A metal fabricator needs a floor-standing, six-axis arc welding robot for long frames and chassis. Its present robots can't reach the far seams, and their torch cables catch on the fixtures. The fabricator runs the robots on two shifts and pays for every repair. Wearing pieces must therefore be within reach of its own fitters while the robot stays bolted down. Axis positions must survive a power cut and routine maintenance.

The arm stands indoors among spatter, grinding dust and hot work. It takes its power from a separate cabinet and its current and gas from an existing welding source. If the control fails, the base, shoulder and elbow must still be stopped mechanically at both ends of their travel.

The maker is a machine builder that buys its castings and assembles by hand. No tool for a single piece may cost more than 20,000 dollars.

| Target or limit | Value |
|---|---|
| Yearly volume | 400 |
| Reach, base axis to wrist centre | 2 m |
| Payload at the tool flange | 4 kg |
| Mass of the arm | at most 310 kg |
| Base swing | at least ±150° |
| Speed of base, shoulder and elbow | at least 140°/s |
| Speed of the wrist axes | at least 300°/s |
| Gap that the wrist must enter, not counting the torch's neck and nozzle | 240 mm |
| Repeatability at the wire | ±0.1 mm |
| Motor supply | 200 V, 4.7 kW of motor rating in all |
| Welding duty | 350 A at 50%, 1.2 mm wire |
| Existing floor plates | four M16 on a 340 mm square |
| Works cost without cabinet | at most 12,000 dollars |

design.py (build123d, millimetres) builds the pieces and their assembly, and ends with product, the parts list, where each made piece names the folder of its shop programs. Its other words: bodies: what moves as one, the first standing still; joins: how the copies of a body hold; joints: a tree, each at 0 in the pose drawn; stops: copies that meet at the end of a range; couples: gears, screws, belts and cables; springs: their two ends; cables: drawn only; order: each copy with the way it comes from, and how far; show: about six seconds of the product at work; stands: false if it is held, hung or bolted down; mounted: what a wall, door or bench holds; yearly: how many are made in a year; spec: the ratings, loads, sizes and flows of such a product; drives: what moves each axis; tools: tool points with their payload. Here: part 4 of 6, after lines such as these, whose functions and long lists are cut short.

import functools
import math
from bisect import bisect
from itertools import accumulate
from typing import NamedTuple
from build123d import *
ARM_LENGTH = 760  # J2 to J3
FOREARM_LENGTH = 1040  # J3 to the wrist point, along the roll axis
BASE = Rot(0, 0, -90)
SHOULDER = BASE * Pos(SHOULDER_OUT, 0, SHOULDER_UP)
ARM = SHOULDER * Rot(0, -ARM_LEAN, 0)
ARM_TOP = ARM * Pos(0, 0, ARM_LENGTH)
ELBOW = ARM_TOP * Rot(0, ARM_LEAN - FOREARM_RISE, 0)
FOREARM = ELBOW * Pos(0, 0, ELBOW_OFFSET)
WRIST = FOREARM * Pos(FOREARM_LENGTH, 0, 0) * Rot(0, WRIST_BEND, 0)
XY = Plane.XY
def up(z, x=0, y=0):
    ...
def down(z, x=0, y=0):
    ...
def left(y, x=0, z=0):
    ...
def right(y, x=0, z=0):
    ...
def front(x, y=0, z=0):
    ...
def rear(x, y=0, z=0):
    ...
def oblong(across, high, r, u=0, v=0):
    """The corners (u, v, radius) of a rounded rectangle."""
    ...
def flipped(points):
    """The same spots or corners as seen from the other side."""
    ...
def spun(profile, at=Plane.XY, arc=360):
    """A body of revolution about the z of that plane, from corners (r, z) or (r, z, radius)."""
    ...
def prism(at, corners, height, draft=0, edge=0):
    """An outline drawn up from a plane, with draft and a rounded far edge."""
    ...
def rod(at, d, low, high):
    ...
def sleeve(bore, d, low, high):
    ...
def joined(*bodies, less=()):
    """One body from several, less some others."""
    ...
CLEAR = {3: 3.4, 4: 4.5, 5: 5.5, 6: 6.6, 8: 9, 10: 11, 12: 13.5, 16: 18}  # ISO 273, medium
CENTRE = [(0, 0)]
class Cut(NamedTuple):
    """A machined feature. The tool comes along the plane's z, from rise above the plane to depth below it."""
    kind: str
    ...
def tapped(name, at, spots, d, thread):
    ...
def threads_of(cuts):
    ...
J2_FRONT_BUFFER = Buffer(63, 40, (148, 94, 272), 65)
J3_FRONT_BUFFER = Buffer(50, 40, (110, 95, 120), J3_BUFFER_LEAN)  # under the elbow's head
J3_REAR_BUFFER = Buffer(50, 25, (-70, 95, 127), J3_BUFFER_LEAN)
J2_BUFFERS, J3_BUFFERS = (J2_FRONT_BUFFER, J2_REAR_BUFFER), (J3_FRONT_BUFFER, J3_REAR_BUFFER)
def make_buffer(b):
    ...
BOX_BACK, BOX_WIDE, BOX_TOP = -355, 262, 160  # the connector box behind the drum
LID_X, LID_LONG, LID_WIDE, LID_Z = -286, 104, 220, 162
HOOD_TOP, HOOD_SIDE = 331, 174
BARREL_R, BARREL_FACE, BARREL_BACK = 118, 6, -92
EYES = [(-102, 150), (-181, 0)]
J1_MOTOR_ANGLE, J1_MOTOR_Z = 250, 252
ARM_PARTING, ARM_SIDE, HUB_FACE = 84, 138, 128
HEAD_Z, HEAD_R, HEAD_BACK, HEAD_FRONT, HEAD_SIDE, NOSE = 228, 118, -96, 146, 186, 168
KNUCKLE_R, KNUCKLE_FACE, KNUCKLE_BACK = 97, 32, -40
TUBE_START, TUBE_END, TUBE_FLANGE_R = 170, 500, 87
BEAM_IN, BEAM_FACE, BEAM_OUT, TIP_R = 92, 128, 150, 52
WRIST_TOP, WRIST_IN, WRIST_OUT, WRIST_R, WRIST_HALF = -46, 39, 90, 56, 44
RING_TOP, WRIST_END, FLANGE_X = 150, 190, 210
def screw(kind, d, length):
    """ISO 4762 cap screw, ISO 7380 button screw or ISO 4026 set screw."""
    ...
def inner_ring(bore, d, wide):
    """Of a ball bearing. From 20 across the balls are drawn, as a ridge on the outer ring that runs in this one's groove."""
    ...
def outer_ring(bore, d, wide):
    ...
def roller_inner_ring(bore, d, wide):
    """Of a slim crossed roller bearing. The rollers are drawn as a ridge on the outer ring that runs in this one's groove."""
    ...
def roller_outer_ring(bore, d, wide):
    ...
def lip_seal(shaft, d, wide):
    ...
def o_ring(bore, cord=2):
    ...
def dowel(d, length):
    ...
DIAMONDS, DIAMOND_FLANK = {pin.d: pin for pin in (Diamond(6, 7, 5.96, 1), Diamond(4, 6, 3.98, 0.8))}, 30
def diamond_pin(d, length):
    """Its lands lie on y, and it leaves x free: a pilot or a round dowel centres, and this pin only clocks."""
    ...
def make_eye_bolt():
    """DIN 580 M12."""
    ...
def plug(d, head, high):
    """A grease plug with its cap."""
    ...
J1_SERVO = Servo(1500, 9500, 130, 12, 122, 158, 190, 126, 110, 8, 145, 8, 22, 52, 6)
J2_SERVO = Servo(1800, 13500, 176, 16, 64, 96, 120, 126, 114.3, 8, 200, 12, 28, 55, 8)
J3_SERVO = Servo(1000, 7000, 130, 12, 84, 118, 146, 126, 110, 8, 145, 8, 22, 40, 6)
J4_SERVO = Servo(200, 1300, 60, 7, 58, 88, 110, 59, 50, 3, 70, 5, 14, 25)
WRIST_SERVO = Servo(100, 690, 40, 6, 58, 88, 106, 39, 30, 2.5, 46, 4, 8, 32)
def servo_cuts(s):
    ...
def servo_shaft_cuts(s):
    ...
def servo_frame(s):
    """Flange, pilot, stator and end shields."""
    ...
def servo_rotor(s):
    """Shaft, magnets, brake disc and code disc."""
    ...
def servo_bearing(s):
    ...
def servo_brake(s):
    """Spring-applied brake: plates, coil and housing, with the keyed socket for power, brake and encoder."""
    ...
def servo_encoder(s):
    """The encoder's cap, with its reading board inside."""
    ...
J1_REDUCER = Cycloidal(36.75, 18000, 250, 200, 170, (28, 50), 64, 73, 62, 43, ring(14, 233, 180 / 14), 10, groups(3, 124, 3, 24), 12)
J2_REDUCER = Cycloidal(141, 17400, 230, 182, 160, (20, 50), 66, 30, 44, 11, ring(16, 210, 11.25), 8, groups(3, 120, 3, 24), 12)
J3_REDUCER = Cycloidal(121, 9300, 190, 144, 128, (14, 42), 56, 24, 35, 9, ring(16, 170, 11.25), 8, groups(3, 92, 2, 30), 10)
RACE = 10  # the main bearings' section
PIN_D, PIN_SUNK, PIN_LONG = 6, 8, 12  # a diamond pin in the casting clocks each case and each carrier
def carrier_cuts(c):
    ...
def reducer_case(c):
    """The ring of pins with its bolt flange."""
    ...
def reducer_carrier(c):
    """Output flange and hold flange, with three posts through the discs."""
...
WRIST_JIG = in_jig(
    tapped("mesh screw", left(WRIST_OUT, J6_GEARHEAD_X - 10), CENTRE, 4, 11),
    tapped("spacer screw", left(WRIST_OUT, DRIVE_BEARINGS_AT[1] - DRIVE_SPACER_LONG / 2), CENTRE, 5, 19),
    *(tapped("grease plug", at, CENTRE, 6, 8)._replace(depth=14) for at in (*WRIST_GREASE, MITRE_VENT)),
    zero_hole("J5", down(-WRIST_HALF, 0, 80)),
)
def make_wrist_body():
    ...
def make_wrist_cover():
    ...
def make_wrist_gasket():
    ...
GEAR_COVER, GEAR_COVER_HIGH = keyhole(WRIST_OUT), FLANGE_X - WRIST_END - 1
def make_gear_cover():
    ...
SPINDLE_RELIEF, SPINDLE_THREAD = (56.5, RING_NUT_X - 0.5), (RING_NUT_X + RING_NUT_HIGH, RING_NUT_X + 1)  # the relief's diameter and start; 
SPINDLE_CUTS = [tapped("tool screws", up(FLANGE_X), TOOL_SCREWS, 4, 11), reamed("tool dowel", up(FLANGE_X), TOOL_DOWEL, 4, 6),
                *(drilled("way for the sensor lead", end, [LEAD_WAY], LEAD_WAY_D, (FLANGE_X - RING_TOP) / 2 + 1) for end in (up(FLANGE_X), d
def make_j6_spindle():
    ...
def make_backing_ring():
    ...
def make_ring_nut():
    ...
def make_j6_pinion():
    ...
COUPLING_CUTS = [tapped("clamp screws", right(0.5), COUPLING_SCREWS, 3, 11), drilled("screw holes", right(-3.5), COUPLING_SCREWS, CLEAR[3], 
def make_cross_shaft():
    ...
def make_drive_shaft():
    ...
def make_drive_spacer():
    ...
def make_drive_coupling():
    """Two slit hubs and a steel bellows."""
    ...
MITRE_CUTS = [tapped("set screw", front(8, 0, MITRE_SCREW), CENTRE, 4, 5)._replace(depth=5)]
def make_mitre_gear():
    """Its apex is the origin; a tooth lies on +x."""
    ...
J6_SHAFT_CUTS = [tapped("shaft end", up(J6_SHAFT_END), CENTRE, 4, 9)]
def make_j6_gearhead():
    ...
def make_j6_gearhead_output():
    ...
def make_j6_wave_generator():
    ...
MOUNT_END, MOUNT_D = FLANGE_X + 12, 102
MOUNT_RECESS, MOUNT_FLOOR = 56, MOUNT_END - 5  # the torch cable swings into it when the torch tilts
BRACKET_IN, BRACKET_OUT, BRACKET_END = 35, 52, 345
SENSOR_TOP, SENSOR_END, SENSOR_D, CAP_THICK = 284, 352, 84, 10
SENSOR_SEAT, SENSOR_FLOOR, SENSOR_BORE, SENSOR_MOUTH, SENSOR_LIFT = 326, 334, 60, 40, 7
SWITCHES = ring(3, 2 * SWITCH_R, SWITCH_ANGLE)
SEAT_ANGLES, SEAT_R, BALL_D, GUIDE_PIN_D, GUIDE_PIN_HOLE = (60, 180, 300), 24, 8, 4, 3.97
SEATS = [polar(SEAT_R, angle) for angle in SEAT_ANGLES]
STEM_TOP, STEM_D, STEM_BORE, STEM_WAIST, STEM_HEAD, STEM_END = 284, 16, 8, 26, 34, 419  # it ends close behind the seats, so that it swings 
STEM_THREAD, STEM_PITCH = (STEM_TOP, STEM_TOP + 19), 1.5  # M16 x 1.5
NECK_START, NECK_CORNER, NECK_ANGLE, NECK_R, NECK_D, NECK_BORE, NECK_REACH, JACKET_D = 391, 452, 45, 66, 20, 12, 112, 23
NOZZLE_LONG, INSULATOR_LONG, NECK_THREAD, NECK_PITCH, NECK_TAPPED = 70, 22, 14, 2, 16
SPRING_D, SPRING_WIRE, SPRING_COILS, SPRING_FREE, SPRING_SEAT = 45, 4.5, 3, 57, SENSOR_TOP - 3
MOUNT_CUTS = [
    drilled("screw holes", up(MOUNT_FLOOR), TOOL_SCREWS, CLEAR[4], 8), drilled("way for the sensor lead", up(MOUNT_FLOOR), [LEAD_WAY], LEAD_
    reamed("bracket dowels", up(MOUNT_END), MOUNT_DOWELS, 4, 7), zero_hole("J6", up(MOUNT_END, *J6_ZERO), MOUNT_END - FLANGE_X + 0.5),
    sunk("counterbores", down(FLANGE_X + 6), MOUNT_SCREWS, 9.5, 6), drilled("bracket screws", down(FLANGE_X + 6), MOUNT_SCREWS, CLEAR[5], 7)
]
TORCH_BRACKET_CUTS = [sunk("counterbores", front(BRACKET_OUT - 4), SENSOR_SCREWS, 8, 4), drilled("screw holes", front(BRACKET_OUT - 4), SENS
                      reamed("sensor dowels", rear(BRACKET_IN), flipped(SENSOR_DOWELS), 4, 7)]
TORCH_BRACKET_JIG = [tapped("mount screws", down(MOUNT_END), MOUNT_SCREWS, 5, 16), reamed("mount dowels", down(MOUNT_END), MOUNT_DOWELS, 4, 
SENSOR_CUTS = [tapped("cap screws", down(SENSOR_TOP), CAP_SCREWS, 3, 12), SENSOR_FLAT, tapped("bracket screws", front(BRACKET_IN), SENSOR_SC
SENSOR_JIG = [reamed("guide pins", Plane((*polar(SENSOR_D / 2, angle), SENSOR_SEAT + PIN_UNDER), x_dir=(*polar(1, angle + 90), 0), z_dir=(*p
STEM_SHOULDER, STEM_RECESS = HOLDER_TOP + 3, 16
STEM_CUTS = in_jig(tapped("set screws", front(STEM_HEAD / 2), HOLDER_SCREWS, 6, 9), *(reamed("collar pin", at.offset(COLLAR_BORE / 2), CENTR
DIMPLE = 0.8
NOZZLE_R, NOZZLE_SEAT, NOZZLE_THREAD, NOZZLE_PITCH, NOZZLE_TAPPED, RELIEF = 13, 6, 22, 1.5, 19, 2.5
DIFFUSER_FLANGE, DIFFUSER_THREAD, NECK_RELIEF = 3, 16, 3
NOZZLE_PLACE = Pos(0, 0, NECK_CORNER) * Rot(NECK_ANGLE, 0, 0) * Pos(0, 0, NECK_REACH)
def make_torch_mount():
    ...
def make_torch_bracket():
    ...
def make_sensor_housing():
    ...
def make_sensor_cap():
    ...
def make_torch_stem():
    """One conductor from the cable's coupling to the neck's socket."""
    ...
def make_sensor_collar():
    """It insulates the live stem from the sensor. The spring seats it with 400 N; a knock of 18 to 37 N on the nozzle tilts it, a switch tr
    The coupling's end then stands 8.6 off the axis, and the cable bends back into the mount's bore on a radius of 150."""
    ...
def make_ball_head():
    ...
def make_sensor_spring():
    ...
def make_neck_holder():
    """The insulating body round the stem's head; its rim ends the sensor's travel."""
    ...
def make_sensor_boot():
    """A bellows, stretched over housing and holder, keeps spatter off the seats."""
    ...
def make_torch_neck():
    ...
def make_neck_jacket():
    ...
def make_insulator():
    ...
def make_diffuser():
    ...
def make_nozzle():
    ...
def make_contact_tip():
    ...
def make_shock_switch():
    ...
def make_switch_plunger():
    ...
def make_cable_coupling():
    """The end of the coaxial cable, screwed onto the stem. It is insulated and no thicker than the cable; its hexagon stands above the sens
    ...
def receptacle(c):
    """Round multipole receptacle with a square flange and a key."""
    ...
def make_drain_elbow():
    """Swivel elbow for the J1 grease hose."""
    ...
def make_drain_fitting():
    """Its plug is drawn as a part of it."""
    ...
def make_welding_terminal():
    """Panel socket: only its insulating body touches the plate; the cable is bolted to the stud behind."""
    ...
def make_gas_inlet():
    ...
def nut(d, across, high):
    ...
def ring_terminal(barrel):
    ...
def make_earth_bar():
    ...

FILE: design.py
def make_harness_clamp():
    """Its rubber inserts grip each line. The halves and the inserts are drawn as one."""
    ways = [rod(front(0, s.in_base[0], s.in_base[1] - BOX_SEAT), s.d - GRIP, -10, 10) for s in (STRANDS | TURRET_LEADS).values()]
    return joined(prism(XY, oblong(20, 166, 4), CLAMP_HIGH), less=[*ways, *(rod(up(0, *p), CLEAR[6], 0, CLAMP_HIGH) for p in CLAMP_SCREWS)])


def grommet(bore, hole, long):
    """It is 0.6 larger than its hole. The lip that springs out behind the wall is left out."""
    r = hole / 2 + 0.3
    return spun([(bore / 2, -long), (r, -long), (r, 0), (r + 3, 0), (r + 3, 3, 1), (bore / 2, 3)])


def gripping(body, holes):
    """A split grommet, with a hole (x, the line's diameter) that grips each line."""
    return joined(body, less=[rod(up(0, x), d - GRIP, -40, 40) for x, d in holes])


def make_conduit_grommet():
    """It holds the upper conduit's end; the lines slide through it."""
    return joined(grommet(CONDUIT_BORE, CONDUIT_D + 4, 14), less=[rod(XY, CONDUIT_D - GRIP, -6, 3)])


def make_turret_gland():
    """The same for the lower conduit, at a slant."""
    return joined(grommet(0, GLAND_D, 14), GLAND_WAY * rod(XY, CONDUIT_D + 5, 8, 20), less=[GLAND_WAY * rod(XY, CONDUIT_D - GRIP, 8, 40), GLAND_WAY * rod(XY, CONDUIT_BORE, -40, 40)])


def make_turret_grommet():
    return gripping(grommet(0, OUTLET_D, 10), [(LEADS_ABREAST[name], s.d) for name, s in TURRET_LEADS.items()])


def make_elbow_grommet():
    return gripping(grommet(0, OUTLET_D, 10), [(0, STRANDS["J3"].d)])


# ---------------------------------------------------------------- where the units sit
def on(frame, plane, turn=0):
    return frame * Location(plane) * Rot(0, 0, turn)


def feature(cuts, name):
    return next(cut for cut in cuts if cut.name == name)


J1_UNIT, J1_CASE = on(BASE, up(J1_SEAT)), on(BASE, up(J1_SEAT), J1_MOTOR_ANGLE)
J2_UNIT, J2_CASE = on(ARM, right(J2_OUTPUT)), on(SHOULDER, right(J2_OUTPUT))
J3_UNIT, J3_CASE = on(ARM_TOP, right(J3_OUTPUT)), on(ELBOW, right(J3_OUTPUT))
J1_MOTOR, J2_MOTOR, J3_MOTOR = on(BASE, J1_MOTOR_SEAT, J1_MOTOR_ANGLE + 90), on(BASE, J2_MOTOR_SEAT, 180), on(ELBOW, right(KNUCKLE_BACK), 180)
J1_ROTOR, J1_WHEEL_AT = on(BASE, J1_MOTOR_SEAT, J1_MOTOR_ANGLE + 180 / J1_PINION.teeth), J1_CASE * Pos(0, 0, J1_WHEEL_Z - J1_SEAT)
J1_PINION_AT = J1_ROTOR * Pos(0, 0, -J1_SERVO.shaft_long - 1)
J2_SHAFT_END, J3_SHAFT_END = J2_OUTPUT - BARREL_BACK - J2_SERVO.shaft_long, J3_OUTPUT - KNUCKLE_BACK - J3_SERVO.shaft_long
J2_INPUT, J3_INPUT = J2_CASE * Rot(0, 0, 180), J3_CASE * Rot(0, 0, 180)
ROLL, J4_GEARHEAD = on(FOREARM, front(0)), on(ELBOW, J4_GEARHEAD_SEAT)
J4_OUTPUT, J4_PINION_AT = J4_GEARHEAD, on(ELBOW, roll(J4_PINION_X, J4_DRIVE_Y))
J4_MOTOR, J4_RINGS = J4_GEARHEAD * Pos(0, 0, J4_GEARHEAD_LONG), on(ELBOW, roll(J4_SEAT))
J5_CASE, BEND = on(FOREARM, left(0, FOREARM_LENGTH)), on(WRIST, left(0))
J5_MOTOR, J6_MOTOR = [on(FOREARM, right(MOTOR_SEAT, *at), -90 - BELT_RISE) for at in (J5_MOTOR_AT, J6_MOTOR_AT)]
J5_PLATE, J6_PLATE = [on(FOREARM, left(MOTOR_SEAT, *at), BELT_RISE) for at in (J5_MOTOR_AT, J6_MOTOR_AT)]
J5_MOTOR_PULLEY, J6_MOTOR_PULLEY = on(J5_PLATE, up(J5_PULLEY_Y - MOTOR_SEAT), 90), on(J6_PLATE, up(J6_PULLEY_Y - MOTOR_SEAT), 90)
J5_INPUT, CROSS = J5_CASE * Rot(0, 0, -90), BEND * Rot(0, 0, 180)
J5_PULLEY, J6_PULLEY, CROSS_MITRE = J5_INPUT * Pos(0, 0, J5_PULLEY_Y), CROSS * Pos(0, 0, J6_PULLEY_Y), CROSS * Pos(0, 0, J6_DRIVE_Y)
TOOL, J6_GEARHEAD = on(WRIST, front(0)), on(WRIST, front(0, J6_DRIVE_Y))
J6_INPUT, J6_OUTPUT = J6_GEARHEAD * Rot(0, 0, 180 + 180 / MITRE_TEETH), J6_GEARHEAD * Rot(0, 0, 180 / J6_PINION.teeth)
NOZZLE_AT = TOOL * NOZZLE_PLACE
GLAND = on(BASE, up(GLAND_SEAT, *CONDUIT_FOOT))
PLATE, LID = on(BASE, rear(BOX_BACK, 0, PLATE_Z)), on(BASE, up(LID_Z, LID_X))
EARTH_BAR, PLATE_EARTH = on(BASE, up(BOX_SEAT, *EARTH_BAR_AT)), on(PLATE, down(0, *EARTH), 90)
EARTH_TERMINALS = {name: on(EARTH_BAR, up(EARTH_BAR_THICK, *at), 180) for name, at in EARTH_POINTS.items()}

HANGER = on(ELBOW, up(SHELF_Z - BRACKET_THICK, HANGER_X, HANGER_Y))
VALVE = HANGER * Pos(0, 0, -HANGER_DEEP)
MOTORS = {"J1": (J1_SERVO, J1_MOTOR), "J2": (J2_SERVO, J2_MOTOR), "J3": (J3_SERVO, J3_MOTOR), "J4": (J4_SERVO, J4_MOTOR), "J5": (WRIST_SERVO, J5_MOTOR), "J6": (WRIST_SERVO, J6_MOTOR)}
REDUCERS = {"J1": (J1_REDUCER, J1_UNIT), "J2": (J2_REDUCER, J2_UNIT), "J3": (J3_REDUCER, J3_UNIT)}
WASHERS = {"J1": (6.4, 30, 3), "J4": (5.3, 25, 1.5), "J6": (4.3, 15, 1.25)}  # they keep the pinions on their shafts


class Screws(NamedTuple):
    """A set of screws in the tapped holes of one feature; grip is the thickness that they clamp."""
    frame: Location
    holes: Cut
    grip: float
    length: int
    kind: str = "ISO4762"


BUTTON, GRUB = "ISO7380", "ISO4026"
SCREWS = {
    "Clamp screw": Screws(BASE, feature(BASE_JIG, "clamp screws"), CLAMP_HIGH, 70),
    "Stop pin screw": Screws(BASE, feature(BASE_JIG, "stop pin screw"), STOP_X + STOP_GROOVE_D / 2 + 30 - STOP_SCREW.origin.X, 30, GRUB),
    "Stop cover screw": Screws(BASE, feature(BASE_JIG, "stop cover screws"), STOP_COVER_THICK, 10),
    "Earth bar screw": Screws(BASE, feature(BASE_JIG, "earth bar screws"), EARTH_BAR_THICK, 16),
    "Earth core screw": Screws(EARTH_BAR, EARTH_BAR_CUTS[0], 1, 6),
    "Plate screw": Screws(BASE, BASE_JIG[0], PLATE_THICK, 12),
    "Connector screw": Screws(PLATE, PLATE_JIG[0], 3, 8),
    "Earth screw": Screws(PLATE, PLATE_JIG[1], 1, 5),
    "Lid screw": Screws(BASE, feature(BASE_CUTS, "lid screws"), SHEET, 8, BUTTON),
    "J1 carrier bolt": Screws(J1_UNIT, *carrier_cuts(J1_REDUCER), J1_SEAT - J1_BOLT_FACE, 40),
    "J1 case bolt": Screws(BASE, feature(TURRET_CUTS, "J1 case bolts"), J1_REDUCER.flange[1] - J1_REDUCER.head_face, 40),
    "J1 wheel screw": Screws(J1_CASE, *J1_SLEEVE_CUTS, J1_WHEEL_WEB, 16),
    "J1 pinion screw": Screws(J1_ROTOR, *servo_shaft_cuts(J1_SERVO), 1 + WASHERS["J1"][2], 16, BUTTON),
    "J1 motor bolt": Screws(BASE, feature(TURRET_CUTS, "J1 motor bolts"), J1_SERVO.flange, 25),
    "Turret cover screw": Screws(BASE, feature(TURRET_CUTS, "cover screws"), SHEET, 8),
    "J2 case bolt": Screws(BASE, feature(TURRET_CUTS, "J2 case bolts"), J2_REDUCER.flange[1] - J2_REDUCER.head_face, 35),
    "J2 motor bolt": Screws(BASE, feature(TURRET_CUTS, "J2 motor bolts"), J2_SERVO.flange, 35),
    "J2 input screw": Screws(J2_MOTOR, *servo_shaft_cuts(J2_SERVO), J2_SHAFT_END - J2_REDUCER.long, 45),
    "J2 carrier bolt": Screws(J2_UNIT, *carrier_cuts(J2_REDUCER), HUB2_BOLT_FACE - J2_OUTPUT + SPRING_WASHERS["J2"][2], 40),
    "Saddle screw": Screws(ARM, ARM_JIG[1], 6, 16),
    "Arm clamp screw": Screws(ARM, feature(ARM_JIG, "clamp screws"), ARM_CLAMP_HIGH, 40),
    "Arm cover screw": Screws(ARM, ARM_JIG[0], CHANNEL_HIGH + SHEET, 10, BUTTON),
    "J3 carrier bolt": Screws(J3_UNIT, *carrier_cuts(J3_REDUCER), HUB3_BOLT_FACE - J3_OUTPUT + SPRING_WASHERS["J3"][2], 35),
    "J3 case bolt": Screws(ELBOW, feature(ELBOW_CUTS, "J3 case bolts"), J3_REDUCER.flange[1] - J3_REDUCER.head_face, 35),
    "J3 motor bolt": Screws(ELBOW, feature(ELBOW_CUTS, "J3 motor bolts"), J3_SERVO.flange, 25),
    "J3 input screw": Screws(J3_MOTOR, *servo_shaft_cuts(J3_SERVO), J3_SHAFT_END - J3_REDUCER.long, 30),
    "J4 gearhead screw": Screws(ELBOW, feature(ELBOW_CUTS, "gearhead screws"), 8, 16),
    "J4 mesh screw": Screws(ELBOW, feature(ELBOW_JIG, "mesh screw"), J4_PILOT / 2 - 0.02 + 16 - J4_BOSS_R, 16, GRUB),
    "J4 motor screw": Screws(J4_GEARHEAD, *J4_GEARHEAD_CUTS, J4_SERVO.flange, 16),
    "J4 pinion screw": Screws(J4_OUTPUT, *J4_SHAFT_CUTS, 0.5 + WASHERS["J4"][2], 12, BUTTON),
    "J4 bearing screw": Screws(ELBOW, feature(ELBOW_CUTS, "bearing screws"), J4_BEARING[2] - 6, 25),
    "Forearm bolt": Screws(ROLL, J4_WHEEL_CUTS[0], J4_BEARING[2] + TUBE_FLANGE, 45),
    "Elbow guide screw": Screws(ELBOW, feature(ELBOW_JIG, "guide screws"), GUIDE_FLANGE, 16),
    "Forearm guide screw": Screws(ROLL, tapped("nut", GUIDE_NUT, CENTRE, 5, 4.7), TUBE_FLANGE_R + GUIDE_NUT.origin.Y, 45),
    "Elbow cover screw": Screws(ELBOW, feature(ELBOW_CUTS, "cover screws"), SHEET, 8, BUTTON),
    "Bracket screw": Screws(ELBOW, feature(ELBOW_CUTS, "bracket screws"), BRACKET_THICK, 16),
    "Feeder screw": Screws(ELBOW, *FEEDER_CUTS, BRACKET_THICK + PAD_THICK + BUSH_FLANGE + FEEDER_WASHER[2], 30),
    "Hanger screw": Screws(ELBOW, tapped("hanger", down(SHELF_Z - BRACKET_THICK), flipped(HANGER_SCREWS), 5, BRACKET_THICK), SHEET, 8),
    "Valve screw": Screws(VALVE, *VALVE_CUTS, SHEET, 8),
    "Beam bolt": Screws(FOREARM, feature(BEAM_CUTS, "tube bolts"), TUBE_FLANGE, 25),
    "J5 motor screw": Screws(J5_MOTOR, *servo_cuts(WRIST_SERVO), MOTOR_PLATE_THICK, 8, BUTTON),
    "J6 motor screw": Screws(J6_MOTOR, *servo_cuts(WRIST_SERVO), MOTOR_PLATE_THICK, 8, BUTTON),
    "Motor plate screw": Screws(FOREARM, feature(BEAM_CUTS, "motor plate screws"), MOTOR_PLATE_THICK, 10),
    "J5 motor set screw": Screws(J5_MOTOR_PULLEY, *pulley_cuts(8), 3.49 + 10 - PULLEY_R - 0.1, 10, GRUB),
    "J6 motor set screw": Screws(J6_MOTOR_PULLEY, *pulley_cuts(8), 3.49 + 10 - PULLEY_R - 0.1, 10, GRUB),
    "J5 pulley set screw": Screws(J5_PULLEY, *pulley_cuts(20), 9.5 + 5 - PULLEY_R - 0.1, 5, GRUB),
    "J6 pulley set screw": Screws(J6_PULLEY, *pulley_cuts(8), 3.5 + 10 - PULLEY_R - 0.1, 10, GRUB),
    "J5 case screw": Screws(FOREARM, feature(BEAM_CUTS, "J5 reducer screws"), 8, 16),
    "Wrist screw": Screws(BEND, *J5_OUTPUT_CUTS, WRIST_OUT - WRIST_FLOOR, 14),
    "Cross mitre set screw": Screws(CROSS_MITRE, *MITRE_CUTS, -0.5, 4, GRUB),
    "Drive mitre set screw": Screws(J6_INPUT, *MITRE_CUTS, -0.5, 4, GRUB),
    "Spacer set screw": Screws(WRIST, feature(WRIST_JIG, "spacer screw"), J6_DRIVE_Y + DRIVE_BEARING[1] / 2 - 0.02 + 16 - WRIST_OUT, 16, GRUB),
    "Coupling screw": Screws(J6_INPUT, COUPLING_CUTS[0], 4, 10),
    "J6 gearhead screw": Screws(WRIST, feature(WRIST_CUTS, "gearhead screws"), 4, 10),
    "J6 mesh screw": Screws(WRIST, feature(WRIST_JIG, "mesh screw"), J6_DRIVE_Y + J6_GEARHEAD_D / 2 - 0.015 + 8 - WRIST_OUT, 8, GRUB),
    "J6 pinion screw": Screws(J6_OUTPUT, *J6_SHAFT_CUTS, 0.5 + WASHERS["J6"][2], 10, BUTTON),
    "Gear cover screw": Screws(WRIST, feature(WRIST_CUTS, "gear cover screws"), GEAR_COVER_HIGH - 4, 25),
    "Wrist cover screw": Screws(WRIST, feature(WRIST_CUTS, "cover screws"), GASKET_SQUEEZED + SHEET, 8, BUTTON),
    "Beam cover screw": Screws(FOREARM, feature(BEAM_CUTS, "cover screws"), COVER_SEAT, 25, BUTTON),
    "Tool screw": Screws(TOOL, SPINDLE_CUTS[0], MOUNT_FLOOR - FLANGE_X, 16),
    "Torch bracket screw": Screws(TOOL, TORCH_BRACKET_JIG[0], MOUNT_END - FLANGE_X - 6, 20),
    "Sensor screw": Screws(TOOL, feature(SENSOR_CUTS, "bracket screws"), BRACKET_OUT - 4 - BRACKET_IN, 20),
    "Sensor cap screw": Screws(TOOL, feature(SENSOR_CUTS, "cap screws"), CAP_THICK, 20),
    "Neck set screw": Screws(TOOL, STEM_CUTS[0], NECK_D / 2 - DIMPLE - 0.39 + 8 - STEM_HEAD / 2, 8, GRUB),
}


class Dowel(NamedTuple):
    seat: str  # the copy that it is pressed into
    frame: Location
    holes: Cut
    length: float
    about: tuple = ()  # a diamond pin clocks about this spot, and is pressed in with the line through its lands square to the way there


def dowel_pair(name, seat, frame, holes, length):
    """A round dowel in the first hole, and a diamond pin in the second."""
    first, second = holes.spots
    return {f"{name} dowel": Dowel(seat, frame, holes._replace(spots=[first]), length), f"{name} diamond pin": Dowel(seat, frame, holes._replace(spots=[second]), length, first)}


DOWELS = {
    "J1 carrier dowel": Dowel("Base-1", BASE, feature(BASE_CUTS, "carrier dowel"), PIN_LONG, (0, 0)),
    "J1 case dowel": Dowel("Turret-1", BASE, feature(TURRET_CUTS, "J1 case dowel"), PIN_LONG, (0, 0)),
    "J2 case dowel": Dowel("Turret-1", BASE, feature(TURRET_CUTS, "J2 case dowel"), PIN_LONG, (0, 0)),
    "J2 carrier dowel": Dowel("Lower arm-1", ARM, feature(ARM_JIG, "J2 carrier dowel"), PIN_LONG, (0, 0)),
    "J3 carrier dowel": Dowel("Lower arm-1", ARM, feature(ARM_JIG, "J3 carrier dowel"), PIN_LONG, (0, 0)),
    "J3 case dowel": Dowel("Elbow housing-1", ELBOW, feature(ELBOW_CUTS, "J3 case dowel"), PIN_LONG, (0, 0)),
    "Forearm dowel": Dowel("J4 wheel-1", ROLL, feature(J4_WHEEL_CUTS, "forearm dowel"), 40),
    "Beam dowel": Dowel("Forearm tube-1", FOREARM, feature(TUBE_JIG, "beam dowel"), 12),
    **dowel_pair("Gear cover", "Wrist body-1", WRIST, feature(WRIST_CUTS, "dowels"), 12),
    **dowel_pair("Mount", "Torch mount-1", TOOL, feature(MOUNT_CUTS, "bracket dowels"), 12),
    **dowel_pair("Sensor", "Torch bracket-1", TOOL, feature(TORCH_BRACKET_CUTS, "sensor dowels"), 12),
}


def dowels(name):
    _, frame, holes, length, about = DOWELS[name]
    places = [on(frame, holes.at) * Pos(u, v, -holes.depth) for u, v in holes.spots]
    if not about:
        return [place * dowel(holes.d, length) for place in places]
    return [place * Rot(0, 0, math.degrees(math.atan2(v - about[1], u - about[0]))) * diamond_pin(holes.d, length) for place, (u, v) in zip(places, holes.spots)]


def screws(name):
    frame, holes, grip, length, kind = SCREWS[name]
    return [on(frame, holes.at) * Pos(u, v, grip) * screw(kind, holes.d, length) for u, v in holes.spots]


def motor(joint, part):
    servo, place = MOTORS[joint]
    return place * part(servo)


def motor_bearings(joint):
    servo, place = MOTORS[joint]
    return [place * Pos(0, 0, z) * servo_bearing(servo) for z in (1, servo.stator - servo.bearing[2])]


def motor_seal(joint):
    servo, place = MOTORS[joint]
    return place * Pos(0, 0, -4.5) * o_ring(int(servo.pilot - 3))


def shaft_seal(joint):
    """Its lip faces the grease."""
    servo, place = MOTORS[joint]
    return on(place, down(servo.seal[2] - servo.pilot_long)) * lip_seal(*servo.seal)


def main_bearings(joint):
    c, place = REDUCERS[joint]
    return [place * Pos(0, 0, z) * reducer_bearing(c) for z in (12, c.long - 2 - RACE)]


def discs(joint):
    c, place = REDUCERS[joint]
    return [place * Pos(0, 0, z) * reducer_disc(c) for z in (12.3 + RACE, (c.long + 10.4) / 2)]


def cranks(joint):
    c, place = REDUCERS[joint]
    return [place * Pos(x, y) * reducer_crank(c) for x, y in c.cranks]


def case_seal(joint):
    c, place = REDUCERS[joint]
    return place * Pos(0, 0, c.flange[1] + 5) * o_ring(c.pilot - 3)


def under_heads(name, part, thick):
    """A washer or bush under each screw of a set."""
    frame, holes, grip, *_ = SCREWS[name]
    return [on(frame, holes.at) * Pos(u, v, grip - thick) * part for u, v in holes.spots]


def carrier_washers(joint):
    return under_heads(f"{joint} carrier bolt", washer(*SPRING_WASHERS[joint]), SPRING_WASHERS[joint][2])


def bracket_grommet(at, d):
    return on(ELBOW, rear(HEAD_BACK - BRACKET_THICK, *at)) * grommet(d - 3, d, BRACKET_THICK)


def washer(bore, d, thick):
    return sleeve(bore, d, 0, thick)


if __name__ == "__main__":
    grease_plug, black_plug, j2_buffer = plug(10, 16, 6), plug(10, 23, 9), make_buffer(J2_FRONT_BUFFER)
    assembly = Compound(children=[
        BASE * make_base(),  # Base-1
        on(BASE, up(J1_BOLT_FACE)) * make_cable_tube(),  # Cable tube-1
        on(BASE, up(STOP_SEAT, STOP_X)) * make_stop_pin(),  # Stop pin-1
        on(BASE, up(STOP_SEAT, STOP_X)) * sleeve(STOP_D - 0.4, BUFFER_D, 0, STOP_HIGH),  # Stop buffer-1
        on(BASE, front(STOP_COVER_X, 0, STOP_COVER_Z)) * make_stop_cover(),  # Stop cover-1
        on(BASE, J1_OUTLET) * make_drain_elbow(),  # Drain elbow-1
        PLATE * Pos(*GREASE_DRAIN, PLATE_THICK) * make_drain_fitting(),  # Drain fitting-1
        PLATE * make_connector_plate(),  # Connector plate-1
        PLATE * Pos(*POWER.at, PLATE_THICK) * receptacle(POWER),  # Connector-1
        PLATE * Pos(*SIGNAL.at, PLATE_THICK) * receptacle(SIGNAL),  # Signal connector-1
        PLATE * Pos(*WELD_TERMINAL, PLATE_THICK) * make_welding_terminal(),  # Welding terminal-1
        on(PLATE, down(0, *WELD_TERMINAL)) * nut(TERMINAL_D, 30, 8),  # Terminal nut-1
        PLATE * Pos(*GAS_INLET, PLATE_THICK) * make_gas_inlet(),  # Gas inlet-1
        on(PLATE, down(0, *GAS_INLET)) * nut(10, 16, 8.4),  # Gas inlet nut-1
        EARTH_BAR * make_earth_bar(),  # Earth bar-1
        *[place * ring_terminal(5) for place in (PLATE_EARTH, *(at for name, at in EARTH_TERMINALS.items() if EARTH_CORES[name] > 1))],  # Earth terminal
        *[at * ring_terminal(3.5) for name, at in EARTH_TERMINALS.items() if EARTH_CORES[name] < 1],  # Small earth terminal
        on(BASE, up(BOX_SEAT, CLAMP_X)) * make_harness_clamp(),  # Harness clamp-1
        on(BASE, up(J1_SEAT - SQUEEZED / 2)) * o_ring(J1_O_RING),  # J1 output O-ring-1

        LID * make_box_lid(),  # Box lid-1
        J1_UNIT * reducer_carrier(J1_REDUCER),  # J1 reducer carrier-1
        J1_CASE * reducer_case(J1_REDUCER),  # J1 reducer case-1
        J1_CASE * make_j1_sleeve(),  # J1 reducer input-1
        *main_bearings("J1"),  # J1 main bearing
        *discs("J1"),  # J1 cycloid disc
        *cranks("J1"),  # J1 crankshaft
        case_seal("J1"),  # J1 case O-ring-1
        J1_WHEEL_AT * make_j1_wheel(),  # J1 wheel-1
        on(BASE, up(J1_CEILING)) * inner_ring(*J1_BEARING),  # J1 bearing inner ring-1
        on(BASE, up(J1_CEILING)) * outer_ring(*J1_BEARING),  # J1 bearing outer ring-1
        on(BASE, down(J1_CEILING + J1_BEARING[2] + J1_RELIEF + J1_SEAL[2])) * lip_seal(*J1_SEAL),  # J1 seal-1
        J1_PINION_AT * make_j1_pinion(),  # J1 pinion-1
        on(J1_PINION_AT, down(0)) * washer(*WASHERS["J1"]),  # J1 pinion washer-1
        motor("J1", servo_frame),  # J1 motor-1
        J1_ROTOR * servo_rotor(J1_SERVO),  # J1 rotor-1
        motor("J1", servo_brake),  # J1 brake-1
        motor("J1", servo_encoder),  # J1 encoder-1
        *motor_bearings("J1"),  # J1 motor bearing
        shaft_seal("J1"),  # J1 shaft seal-1
        motor_seal("J1"),  # J1 motor O-ring-1
        BASE * make_turret(),  # Turret-1
        on(BASE, left(HOOD_SIDE, HATCH_X, HATCH_Z)) * make_turret_cover(),  # Turret cover-1
        *[on(BASE, up(EYE_SEAT, *at), turn) * make_eye_bolt() for at, turn in zip(EYES, (-8, -20))],  # Eye bolt
        *[on(BASE, b.seat) * j2_buffer for b in J2_BUFFERS],  # J2 buffer
        on(BASE, FILLER) * grease_plug,  # Filler cap-1
        on(BASE, J2_GREASE) * grease_plug,  # J2 grease plug-1
        GLAND * make_turret_gland(),  # Turret gland-1
        on(BASE, NECK_OUTLET) * make_turret_grommet(),  # Turret grommet-1
        J2_UNIT * reducer_carrier(J2_REDUCER),  # J2 reducer carrier-1
        J2_CASE * reducer_case(J2_REDUCER),  # J2 reducer case-1
        J2_INPUT * reducer_input(J2_REDUCER, J2_SERVO, J2_SHAFT_END),  # J2 reducer input-1
        *main_bearings("J2"),  # J2 main bearing
        *discs("J2"),  # J2 cycloid disc
        *cranks("J2"),  # J2 crankshaft
        case_seal("J2"),  # J2 case O-ring-1
        motor("J2", servo_frame),  # J2 motor-1
        motor("J2", servo_rotor),  # J2 rotor-1
        motor("J2", servo_brake),  # J2 brake-1
        motor("J2", servo_encoder),  # J2 encoder-1
        *motor_bearings("J2"),  # J2 motor bearing
        shaft_seal("J2"),  # J2 shaft seal-1
        motor_seal("J2"),  # J2 motor O-ring-1
        ARM * make_lower_arm(),  # Lower arm-1
        *[place * Pos(0, 0, -SQUEEZED / 2) * o_ring(HUB_O_RING) for place in (J2_UNIT, J3_UNIT)],  # Hub O-ring
        *carrier_washers("J2"),  # J2 carrier washer
        *carrier_washers("J3"),  # J3 carrier washer
        *[on(ARM, left(ARM_SIDE)) * Pos(*at) * make_post() for at in CHANNEL_POSTS],  # Cover post
        *[on(ARM, left(ARM_SIDE, 0, z)) * make_saddle() for z in SADDLES],  # Conduit saddle
        on(ARM, left(ARM_SIDE, 0, ARM_CLAMP_Z)) * make_arm_clamp(),  # Arm clamp-1
        *[on(ARM, left(HUB_PLUG_SEAT, 0, z)) * grease_plug for z in (0, ARM_LENGTH)],  # Hub grease plug
        on(ARM, left(ARM_SIDE + CHANNEL_HIGH)) * make_arm_cover(),  # Arm cover-1
        J3_UNIT * reducer_carrier(J3_REDUCER),  # J3 reducer carrier-1
        J3_CASE * reducer_case(J3_REDUCER),  # J3 reducer case-1
        J3_INPUT * reducer_input(J3_REDUCER, J3_SERVO, J3_SHAFT_END),  # J3 reducer input-1
        *main_bearings("J3"),  # J3 main bearing
        *discs("J3"),  # J3 cycloid disc
        *cranks("J3"),  # J3 crankshaft
        case_seal("J3"),  # J3 case O-ring-1
        motor("J3", servo_frame),  # J3 motor-1
        motor("J3", servo_rotor),  # J3 rotor-1
        motor("J3", servo_brake),  # J3 brake-1
        motor("J3", servo_encoder),  # J3 encoder-1
        *motor_bearings("J3"),  # J3 motor bearing
        shaft_seal("J3"),  # J3 shaft seal-1
        motor_seal("J3"),  # J3 motor O-ring-1
        ELBOW * make_elbow_housing(),  # Elbow housing-1
        on(ELBOW, J3_FRONT_BUFFER.seat) * make_buffer(J3_FRONT_BUFFER),  # J3 front buffer-1
        on(ELBOW, J3_REAR_BUFFER.seat) * make_buffer(J3_REAR_BUFFER),  # J3 rear buffer-1
        on(ELBOW, right(HEAD_SIDE + SHEET)) * make_elbow_cover(),  # Elbow cover-1
        on(ELBOW, ELBOW_INLET) * make_conduit_grommet(),  # Conduit grommet-1
        on(ELBOW, ELBOW_OUTLET) * make_elbow_grommet(),  # Elbow grommet-1
        on(ELBOW, J4_OUTLET) * grease_plug,  # J4 drain plug-1
        on(ELBOW, roll(0)) * make_elbow_guide(),  # Elbow guide-1
        on(ELBOW, J3_GREASE) * black_plug,  # J3 grease plug-1
        on(ELBOW, J4_GREASE) * black_plug,  # J4 grease plug-1
        J4_GEARHEAD * make_j4_gearhead(),  # J4 gearhead-1
        J4_GEARHEAD * Pos(0, 0, -SQUEEZED / 2) * o_ring(J4_PILOT),  # J4 gearhead O-ring-1
        J4_OUTPUT * make_j4_gearhead_output(),  # J4 gearhead output-1
        J4_GEARHEAD * make_j4_wave_generator(),  # J4 wave generator-1
        motor("J4", servo_frame),  # J4 motor-1
        motor("J4", servo_rotor),  # J4 rotor-1
        motor("J4", servo_brake),  # J4 brake-1
        motor("J4", servo_encoder),  # J4 encoder-1
        *motor_bearings("J4"),  # J4 motor bearing
        J4_PINION_AT * make_j4_pinion(),  # J4 pinion-1
        J4_PINION_AT * Pos(0, 0, J4_PINION.high) * washer(*WASHERS["J4"]),  # J4 pinion washer-1
        ROLL * make_j4_wheel(),  # J4 wheel-1
        on(ELBOW, roll(J4_WALL_FRONT - J4_SEAL[2] - 1)) * lip_seal(*J4_SEAL),  # J4 seal-1
        J4_RINGS * make_j4_inner_ring(),  # J4 bearing inner ring-1
        J4_RINGS * make_j4_outer_ring(),  # J4 bearing outer ring-1
        ELBOW * make_feeder_bracket(),  # Feeder bracket-1
        bracket_grommet(*BRACKET_HOLES[1]),  # Welding cable grommet-1
        bracket_grommet(*BRACKET_HOLES[2]),  # Hose grommet-1
        on(ELBOW, up(SHELF_Z)) * make_feeder_pad(),  # Feeder pad-1
        *under_heads("Feeder screw", make_insulating_bush(), BUSH_FLANGE + FEEDER_WASHER[2]),  # Insulating bush
        *under_heads("Feeder screw", washer(*FEEDER_WASHER), FEEDER_WASHER[2]),  # Feeder washer
        ELBOW * make_feeder(),  # Wire feeder-1
        HANGER * make_valve_hanger(),  # Valve hanger-1
        VALVE * make_gas_valve(),  # Gas valve-1
        FOREARM * make_forearm_tube(),  # Forearm tube-1
        ROLL * make_forearm_guide(),  # Forearm guide-1
        on(ROLL, GUIDE_NUT.offset(-4.7), 30) * nut(5, 8, 4.7),  # Forearm guide nut-1
        FOREARM * make_side_beam(),  # Side beam-1
        FOREARM * make_mouth_boot(),  # Mouth boot-1
        on(FOREARM, left(BEAM_FACE)) * make_beam_cover(),  # Beam cover-1
        *[place * make_motor_plate() for place in (J5_PLATE, J6_PLATE)],  # Motor plate
        motor("J5", servo_frame),  # J5 motor-1
        motor("J5", servo_rotor),  # J5 rotor-1
        motor("J5", servo_brake),  # J5 brake-1
        motor("J5", servo_encoder),  # J5 encoder-1
        *motor_bearings("J5"),  # J5 motor bearing
        motor("J6", servo_frame),  # J6 motor-1
        motor("J6", servo_rotor),  # J6 rotor-1
        motor("J6", servo_brake),  # J6 brake-1
        motor("J6", servo_encoder),  # J6 encoder-1
        *motor_bearings("J6"),  # J6 motor bearing
        *[place * pulley(8) for place in (J5_MOTOR_PULLEY, J6_MOTOR_PULLEY)],  # Pulley
        J5_PULLEY * pulley(20, driven=True),  # J5 pulley-1
        J6_PULLEY * pulley(8, driven=True),  # J6 pulley-1
        on(J5_CASE, up(J5_PULLEY_Y + 2), 180 + BELT_RISE) * belt(J5_BELT_SPAN),  # J5 belt-1
        on(J5_CASE, up(J6_PULLEY_Y + 2), 180 + BELT_RISE) * belt(J6_BELT_SPAN),  # J6 belt-1
        J5_CASE * make_j5_reducer(),  # J5 reducer-1
        BEND * make_j5_output(),  # J5 reducer output-1
        J5_INPUT * make_j5_wave_generator(),  # J5 wave generator-1
        WRIST * make_wrist_body(),  # Wrist body-1
        on(WRIST, right(WRIST_IN)) * make_wrist_gasket(),  # Wrist gasket-1
        on(WRIST, right(WRIST_IN - GASKET_SQUEEZED)) * make_wrist_cover(),  # Wrist cover-1
        *[on(WRIST, at) * screw(GRUB, 6, 5) for at in WRIST_GREASE],  # Wrist grease plug
        on(WRIST, MITRE_VENT) * plug(6, 10, 4),  # Wrist vent plug-1
        on(WRIST, END_CAP_SEAT) * rod(XY, END_CAP[0] + 0.1, -END_CAP[1], 0),  # Sealing cap-1
        CROSS * make_cross_shaft(),  # Cross shaft-1
        on(BEND, down(WRIST_OUT + CROSS_SEAL[2])) * lip_seal(*CROSS_SEAL),  # Cross seal-1
        *[on(BEND, up(y)) * inner_ring(*SMALL_BEARING) for y in (WRIST_FLOOR, J5_INPUT_END - SMALL_BEARING[2])],  # Cross bearing inner ring
        *[on(BEND, up(y)) * outer_ring(*SMALL_BEARING) for y in (WRIST_FLOOR, J5_INPUT_END - SMALL_BEARING[2])],  # Cross bearing outer ring
        *[place * make_mitre_gear() for place in (CROSS_MITRE, J6_INPUT)],  # Mitre gear
        J6_INPUT * make_drive_shaft(),  # Drive shaft-1
        J6_INPUT * make_drive_coupling(),  # Drive coupling-1
        *[on(J6_GEARHEAD, up(x)) * inner_ring(*DRIVE_BEARING) for x in DRIVE_BEARINGS_AT],  # Drive bearing inner ring
        *[on(J6_GEARHEAD, up(x)) * outer_ring(*DRIVE_BEARING) for x in DRIVE_BEARINGS_AT],  # Drive bearing outer ring
        on(J6_GEARHEAD, up(MITRE_BACK + DRIVE_BEARING[2])) * make_drive_spacer(),  # Drive spacer-1
        J6_GEARHEAD * make_j6_gearhead(),  # J6 gearhead-1
        J6_OUTPUT * make_j6_gearhead_output(),  # J6 gearhead output-1
        J6_INPUT * make_j6_wave_generator(),  # J6 wave generator-1
        on(J6_OUTPUT, up(J6_WHEEL.low)) * make_j6_pinion(),  # J6 pinion-1
        on(J6_OUTPUT, up(J6_WHEEL.low + J6_PINION.high)) * washer(*WASHERS["J6"]),  # J6 pinion washer-1
        TOOL * make_j6_spindle(),  # J6 spindle-1
        on(TOOL, up(J6_UPPER_BEARING + J6_FLOAT)) * inner_ring(*J6_BEARING),  # J6 bearing inner ring-1
        on(TOOL, up(J6_UPPER_BEARING + J6_FLOAT)) * outer_ring(*J6_BEARING),  # J6 bearing outer ring-1
        on(TOOL, up(FLANGE_BEARING_X)) * roller_inner_ring(*FLANGE_BEARING),  # Flange bearing inner ring-1
        on(TOOL, up(FLANGE_BEARING_X)) * roller_outer_ring(*FLANGE_BEARING),  # Flange bearing outer ring-1
        TOOL * make_backing_ring(),  # J6 backing ring-1
        on(TOOL, up(RING_NUT_X)) * make_ring_nut(),  # J6 ring nut-1
        *[on(TOOL, at) * lip_seal(*J6_SEAL) for at in (up(J6_UPPER_BEARING - J6_SEAL[2] - 1), down(J6_SEAL_FLOOR))],  # J6 seal
        on(TOOL, up(RING_NUT_X)) * washer(*J6_SHIM),  # J6 shim-1
        on(TOOL, up(WRIST_END)) * make_gear_cover(),  # Gear cover-1
        *dowels("Gear cover dowel"),  # Gear cover dowel
        *dowels("Gear cover diamond pin"),  # Gear cover diamond pin
        on(TOOL, up(FLANGE_X - 6, *TOOL_DOWEL[0])) * dowel(4, 12),  # Tool dowel-1
        TOOL * make_torch_mount(),  # Torch mount-1
        TOOL * make_torch_bracket(),  # Torch bracket-1
        TOOL * make_sensor_housing(),  # Sensor housing-1
        *[on(TOOL, holes.at) * Pos(u, v, -21.5) * dowel(GUIDE_PIN_D, 20) for holes in SENSOR_JIG for u, v in holes.spots],  # Guide pin
        TOOL * make_sensor_cap(),  # Sensor cap-1
        on(TOOL, up(SPRING_SEAT)) * make_sensor_spring(),  # Sensor spring-1
        *[TOOL * Pos(*at) * make_shock_switch() for at in SWITCHES],  # Shock switch
        *[TOOL * Pos(*at) * make_switch_plunger() for at in SWITCHES],  # Switch plunger
        TOOL * make_torch_stem(),  # Torch stem-1
        TOOL * make_sensor_collar(),  # Sensor collar-1
        *[on(TOOL, hole.at.offset(-hole.depth)) * dowel(3, 12) for hole in STEM_CUTS[1:]],  # Collar pin
        *[on(TOOL, up(SENSOR_SEAT, *at)) * make_ball_head() for at in SEATS],  # Ball head
        TOOL * sleeve(STEM_WAIST, STEM_WAIST + 2, SENSOR_SEAT, STEM_SHOULDER),  # Stem sleeve-1
        on(TOOL, up(NECK_START - SQUEEZED / 2)) * o_ring(NECK_BORE),  # Neck O-ring-1
        TOOL * make_cable_coupling(),  # Cable coupling-1
        TOOL * make_neck_holder(),  # Neck holder-1
        TOOL * make_sensor_boot(),  # Sensor boot-1
        TOOL * make_torch_neck(),  # Torch neck-1
        TOOL * make_neck_jacket(),  # Neck jacket-1
        NOZZLE_AT * make_insulator(),  # Insulator-1
        NOZZLE_AT * make_diffuser(),  # Diffuser-1
        NOZZLE_AT * make_contact_tip(),  # Contact tip-1
        NOZZLE_AT * make_nozzle(),  # Nozzle-1
        *dowels("J1 carrier dowel"),  # J1 carrier dowel
        *dowels("J1 case dowel"),  # J1 case dowel
        *dowels("J2 case dowel"),  # J2 case dowel
        *dowels("J2 carrier dowel"),  # J2 carrier dowel
        *dowels("J3 carrier dowel"),  # J3 carrier dowel
        *dowels("J3 case dowel"),  # J3 case dowel
        *dowels("Forearm dowel"),  # Forearm dowel
        *dowels("Beam dowel"),  # Beam dowel
        *dowels("Mount dowel"),  # Mount dowel
        *dowels("Mount diamond pin"),  # Mount diamond pin
        *dowels("Sensor dowel"),  # Sensor dowel
        *dowels("Sensor diamond pin"),  # Sensor diamond pin
        *screws("Clamp screw"),  # Clamp screw
        *screws("Stop pin screw"),  # Stop pin screw
        *screws("Stop cover screw"),  # Stop cover screw
        *screws("Earth bar screw"),  # Earth bar screw
        *screws("Earth core screw"),  # Earth core screw
        *screws("Plate screw"),  # Plate screw
        *screws("Connector screw"),  # Connector screw
        *screws("Earth screw"),  # Earth screw
        *screws("Lid screw"),  # Lid screw
        *screws("J1 carrier bolt"),  # J1 carrier bolt
        *screws("J1 case bolt"),  # J1 case bolt
        *screws("J1 wheel screw"),  # J1 wheel screw
        *screws("J1 pinion screw"),  # J1 pinion screw
        *screws("J1 motor bolt"),  # J1 motor bolt
        *screws("Turret cover screw"),  # Turret cover screw
        *screws("J2 case bolt"),  # J2 case bolt
        *screws("J2 motor bolt"),  # J2 motor bolt
        *screws("J2 input screw"),  # J2 input screw
        *screws("J2 carrier bolt"),  # J2 carrier bolt
        *screws("Saddle screw"),  # Saddle screw
        *screws("Arm clamp screw"),  # Arm clamp screw
        *screws("Arm cover screw"),  # Arm cover screw
        *screws("J3 carrier bolt"),  # J3 carrier bolt
        *screws("J3 case bolt"),  # J3 case bolt
        *screws("J3 motor bolt"),  # J3 motor bolt

        *screws("J3 input screw"),  # J3 input screw
        *screws("J4 gearhead screw"),  # J4 gearhead screw
        *screws("J4 mesh screw"),  # J4 mesh screw
        *screws("J4 motor screw"),  # J4 motor screw
        *screws("J4 pinion screw"),  # J4 pinion screw
        *screws("J4 bearing screw"),  # J4 bearing screw
        *screws("Forearm bolt"),  # Forearm bolt
        *screws("Elbow guide screw"),  # Elbow guide screw
        *screws("Forearm guide screw"),  # Forearm guide screw
        *screws("Elbow cover screw"),  # Elbow cover screw
        *screws("Bracket screw"),  # Bracket screw
        *screws("Feeder screw"),  # Feeder screw
        *screws("Hanger screw"),  # Hanger screw
        *screws("Valve screw"),  # Valve screw
        *screws("Beam bolt"),  # Beam bolt
        *screws("J5 motor screw"),  # J5 motor screw
        *screws("J6 motor screw"),  # J6 motor screw
        *screws("Motor plate screw"),  # Motor plate screw
        *screws("J5 motor set screw"),  # J5 motor set screw
        *screws("J6 motor set screw"),  # J6 motor set screw
        *screws("J5 pulley set screw"),  # J5 pulley set screw
        *screws("J6 pulley set screw"),  # J6 pulley set screw
        *screws("J5 case screw"),  # J5 case screw
        *screws("Wrist screw"),  # Wrist screw
        *screws("Cross mitre set screw"),  # Cross mitre set screw
        *screws("Drive mitre set screw"),  # Drive mitre set screw
        *screws("Spacer set screw"),  # Spacer set screw
        *screws("Coupling screw"),  # Coupling screw
        *screws("J6 gearhead screw"),  # J6 gearhead screw
        *screws("J6 mesh screw"),  # J6 mesh screw
        *screws("J6 pinion screw"),  # J6 pinion screw
        *screws("Gear cover screw"),  # Gear cover screw
        *screws("Wrist cover screw"),  # Wrist cover screw
        *screws("Beam cover screw"),  # Beam cover screw
        *screws("Tool screw"),  # Tool screw
        *screws("Torch bracket screw"),  # Torch bracket screw
        *screws("Sensor screw"),  # Sensor screw
        *screws("Sensor cap screw"),  # Sensor cap screw
        *screws("Neck set screw"),  # Neck set screw
    ])


# ---------------------------------------------------------------- the product
MANY = {"Hub O-ring": 2, "Insulating bush": 4, "Feeder washer": 4, "Shock switch": 3, "Switch plunger": 3, **{f"{joint} carrier washer": len(REDUCERS[joint][0].carrier_holes) for joint in SPRING_WASHERS},
        "Eye bolt": 2, "J2 buffer": len(J2_BUFFERS), "Cover post": 6, "Conduit saddle": 2, "Motor plate": 2, "Pulley": 2, "Mitre gear": 2, "J6 seal": 2, "Guide pin": 6, "Ball head": 3, "Collar pin": 2,
        "Hub grease plug": 2, "Wrist grease plug": len(WRIST_GREASE), "Earth terminal": 6, "Small earth terminal": 3, **{name: len(d.holes.spots) for name, d in DOWELS.items()},
        **{f"{bearing} bearing {side} ring": 2 for bearing in ("Cross", "Drive") for side in ("inner", "outer")}, **{f"{joint} motor bearing": 2 for joint in MOTORS},
        **{f"{joint} {part}": count for joint in REDUCERS for part, count in (("main bearing", 2), ("cycloid disc", 2), ("crankshaft", 3))}, **{name: len(s.holes.spots) for name, s in SCREWS.items()}}
WHITE, BLUE, DARK, STEEL = "#f1efe9 paint", "#1535b5 paint", "#17171b paint", "blackened steel"
# The aluminium castings are solution treated and aged to T6 before they are machined; they are listed by their alloy alone
A356, ALU, MILD, GEAR_STEEL, PHENOLIC = "aluminium A356", "aluminium 6061-T6", "mild steel S235", "case-hardening steel 16MnCr5", "phenolic laminate"


def copies(names):
    """All copies of the pieces in a list; a name that ends in its number is that one copy."""
    return [copy for name in names.split(", ") for copy in ([name] if name[-1].isdigit() or name[0] == "@" else [f"{name}-{k + 1}" for k in range(MANY.get(name, 1))])]


def spot(frame, x=0, y=0, z=0):
    return [round(v, 3) for v in (frame * Pos(x, y, z)).position]


def heading(frame, x=0, y=0, z=1):
    return [round(v, 6) for v in ((frame * Pos(x, y, z)).position - frame.position).normalized()]


def made(name, material, finish, **words):
    return {name: {"folder": name.lower().replace(" ", "_"), "material": material, "finish": finish, **words}}


def bought(name, what, grams, finish="steel", material="steel", cuts=(), male=None):
    """male: diameter, pitch, and the z where that thread starts and ends."""
    threads = threads_of(cuts) + ([thread(True, *male)] if male else [])
    return {name: {"bought": what, "grams": round(grams, 1), "finish": finish, "material": material, **({"threads": threads} if threads else {})}}


def thread(male, d, pitch, start, end, frame=Location()):
    return {"male": male, "d": d, "pitch": pitch, "from": spot(frame, z=start), "to": spot(frame, z=end)}


def rubber(name, what, grams):
    return bought(name, what, grams, "black rubber", "rubber NBR")


def servo_pieces(joint):
    s = MOTORS[joint][0]
    speeds = "2000 rpm rated, wound for 4000" if s.watts >= 1000 else "3000 rpm rated, wound for 6000"
    what = f"AC servo motor {s.watts} W 200 V, {speeds}, {s.square} flange, with {'shaft seal, ' if s.end_screw else ''}24 V brake and 17-bit absolute encoder that counts its turns without a battery"
    return (bought(f"{joint} motor", what, 0.54 * s.grams, DARK, cuts=servo_cuts(s)) | bought(f"{joint} rotor", what, 0.24 * s.grams, cuts=servo_shaft_cuts(s)) | bought(f"{joint} brake", what, 0.19 * s.grams, DARK)
            | bought(f"{joint} encoder", what, 0.01 * s.grams, "black plastic", "PBT-GF30") | bought(f"{joint} motor bearing", what, 0.01 * s.grams) | (rubber(f"{joint} shaft seal", what, 7) | {f"{joint} motor O-ring": {"bought": f"ORING {int(s.pilot - 3)}x2"}} if s.end_screw else {}))


def reducer_pieces(joint):
    c = REDUCERS[joint][0]
    what = f"cycloidal reducer {c.d} across, {c.ratio}:1, with main bearings and lip seal"
    return (bought(f"{joint} reducer case", what, 0.39 * c.grams, WHITE) | bought(f"{joint} reducer carrier", what, 0.27 * c.grams, cuts=carrier_cuts(c)) | bought(f"{joint} reducer input", what, 0.03 * c.grams, cuts=J1_SLEEVE_CUTS * (joint == "J1"))
            | bought(f"{joint} main bearing", what, 0.025 * c.grams) | bought(f"{joint} cycloid disc", what, 0.115 * c.grams) | bought(f"{joint} crankshaft", what, 0.01 * c.grams) | {f"{joint} case O-ring": {"bought": f"ORING {c.pilot - 3}x2"}})


def dowel_piece(name):
    _, _, holes, length, about = DOWELS[name]
    if not about:
        return {name: {"bought": f"ISO2338 {holes.d}x{length}"}}
    d, shank, head, land = DIAMONDS[holes.d]
    return bought(name, f"hardened and ground diamond locating pin, shank {d} p6 x {shank}, head {head} x {length - shank} with lands of {land}", d ** 2 * length / 195)


def bearing_pieces(name, what, grams):
    return bought(f"{name} inner ring", what, 0.4 * grams) | bought(f"{name} outer ring", what, 0.6 * grams)


J4_UNIT, J5_UNIT, J6_UNIT = f"strain wave gearhead size 17, {J4_GEARHEAD_RATIO}:1", f"hollow strain wave reducer size 17, {J5_RATIO}:1, with crossed roller bearing and seals", f"strain wave gearhead size 11, {J6_GEARHEAD_RATIO}:1"
SWITCH = "plunger switch M5, normally closed, 24 V 0.1 A"
PIECES = [
    made("Base", "cast iron", BLUE), made("Cable tube", "steel C45", STEEL), made("Stop pin", "structural steel S355", STEEL), made("Stop cover", MILD, DARK), made("Connector plate", MILD, BLUE), made("Box lid", MILD, BLUE),
    made("J1 wheel", GEAR_STEEL, "steel"), made("J1 pinion", GEAR_STEEL, "steel"), made("Turret", "ductile iron", WHITE), made("Turret cover", MILD, WHITE), made("Lower arm", A356, WHITE), made("Arm cover", MILD, WHITE),
    made("Elbow housing", A356, WHITE), made("Elbow cover", MILD, WHITE), made("J4 wheel", GEAR_STEEL, "steel"), made("J4 pinion", GEAR_STEEL, "steel"), made("Feeder bracket", MILD, WHITE), made("Feeder pad", PHENOLIC, "#6b2a16 plastic"),
    made("Valve hanger", MILD, WHITE), made("Forearm tube", A356, WHITE), made("Side beam", A356, WHITE), made("Beam cover", A356, WHITE), made("Motor plate", MILD, "zinc steel"), made("Wrist body", A356, WHITE),
    made("Wrist cover", "aluminium 5052-H32", WHITE), made("Gear cover", ALU, WHITE), made("Cross shaft", "steel C45", STEEL), made("Drive shaft", "steel C45", STEEL), made("Drive spacer", "steel C45", "steel"), made("J6 pinion", GEAR_STEEL, "steel"),
    made("J6 spindle", GEAR_STEEL, "steel", threads=[thread(True, RING_NUT_THREAD, RING_NUT_PITCH, *SPINDLE_THREAD)]), made("J6 backing ring", "steel C45", "steel"),
    made("J6 ring nut", "steel C45", STEEL, threads=[thread(False, RING_NUT_THREAD, RING_NUT_PITCH, 0, RING_NUT_HIGH)]),
    made("Torch mount", ALU, "#24242a paint"), made("Torch bracket", ALU, "#6b2a16 paint"), made("Sensor housing", ALU, "#33456f paint"), made("Sensor cap", ALU, "#24242a paint"), made("Sensor spring", "spring steel", "steel"),
    made("Elbow guide", "PA12", "black plastic"), made("Forearm guide", "PA12", "black plastic"), made("Wrist gasket", "rubber NBR", "black rubber"), made("Mouth boot", "silicone", "black rubber"),
    made("Torch stem", "brass C360", "brass", threads=[thread(True, STEM_D, STEM_PITCH, *STEM_THREAD)]), made("Sensor collar", PHENOLIC, "#6b2a16 plastic"), made("Neck holder", PHENOLIC, "#85888e plastic"),
    made("Torch neck", "copper", "copper", threads=[thread(False, NECK_THREAD, NECK_PITCH, 0, -NECK_TAPPED, NOZZLE_PLACE)]),
    made("Diffuser", "brass C360", "brass", threads=[thread(True, NECK_THREAD, NECK_PITCH, -12, -NECK_RELIEF), thread(True, DIFFUSER_THREAD, NOZZLE_PITCH, INSULATOR_LONG, DIFFUSER_FLANGE + RELIEF)]),
    made("Insulator", "glass-bonded mica", "#cfcabb plastic", threads=[thread(True, NOZZLE_THREAD, NOZZLE_PITCH, INSULATOR_LONG, NOZZLE_SEAT + RELIEF), thread(False, DIFFUSER_THREAD, NOZZLE_PITCH, INSULATOR_LONG, DIFFUSER_FLANGE)]),
    made("Nozzle", "copper", STEEL, threads=[thread(False, NOZZLE_THREAD, NOZZLE_PITCH, NOZZLE_SEAT, NOZZLE_SEAT + NOZZLE_TAPPED)]),  # the finish is black oxide on copper
    *map(servo_pieces, MOTORS), *map(reducer_pieces, REDUCERS),
    bought("J4 gearhead", J4_UNIT, 620, cuts=J4_GEARHEAD_CUTS), bought("J4 gearhead output", J4_UNIT, 220, cuts=J4_SHAFT_CUTS), bought("J4 wave generator", J4_UNIT, 130),
    bought("J5 reducer", J5_UNIT, 330), bought("J5 reducer output", J5_UNIT, 190, cuts=J5_OUTPUT_CUTS), bought("J5 wave generator", J5_UNIT, 100),
    bought("J6 gearhead", J6_UNIT, 170), bought("J6 gearhead output", J6_UNIT, 60, cuts=J6_SHAFT_CUTS), bought("J6 wave generator", J6_UNIT, 30),
    bearing_pieces("J1 bearing", "deep groove ball bearing 6816", 150), bearing_pieces("J4 bearing", "sealed crossed roller bearing RU124, 80x165x22, with 10 bolt holes in each ring", 2610), bearing_pieces("J6 bearing", "deep groove ball bearing 6811", 83),
    bearing_pieces("Flange bearing", "slim crossed roller bearing RA6008, 60x76x8, preloaded", 90), bearing_pieces("Cross bearing", "sealed deep groove ball bearing 688-2RS", 4),
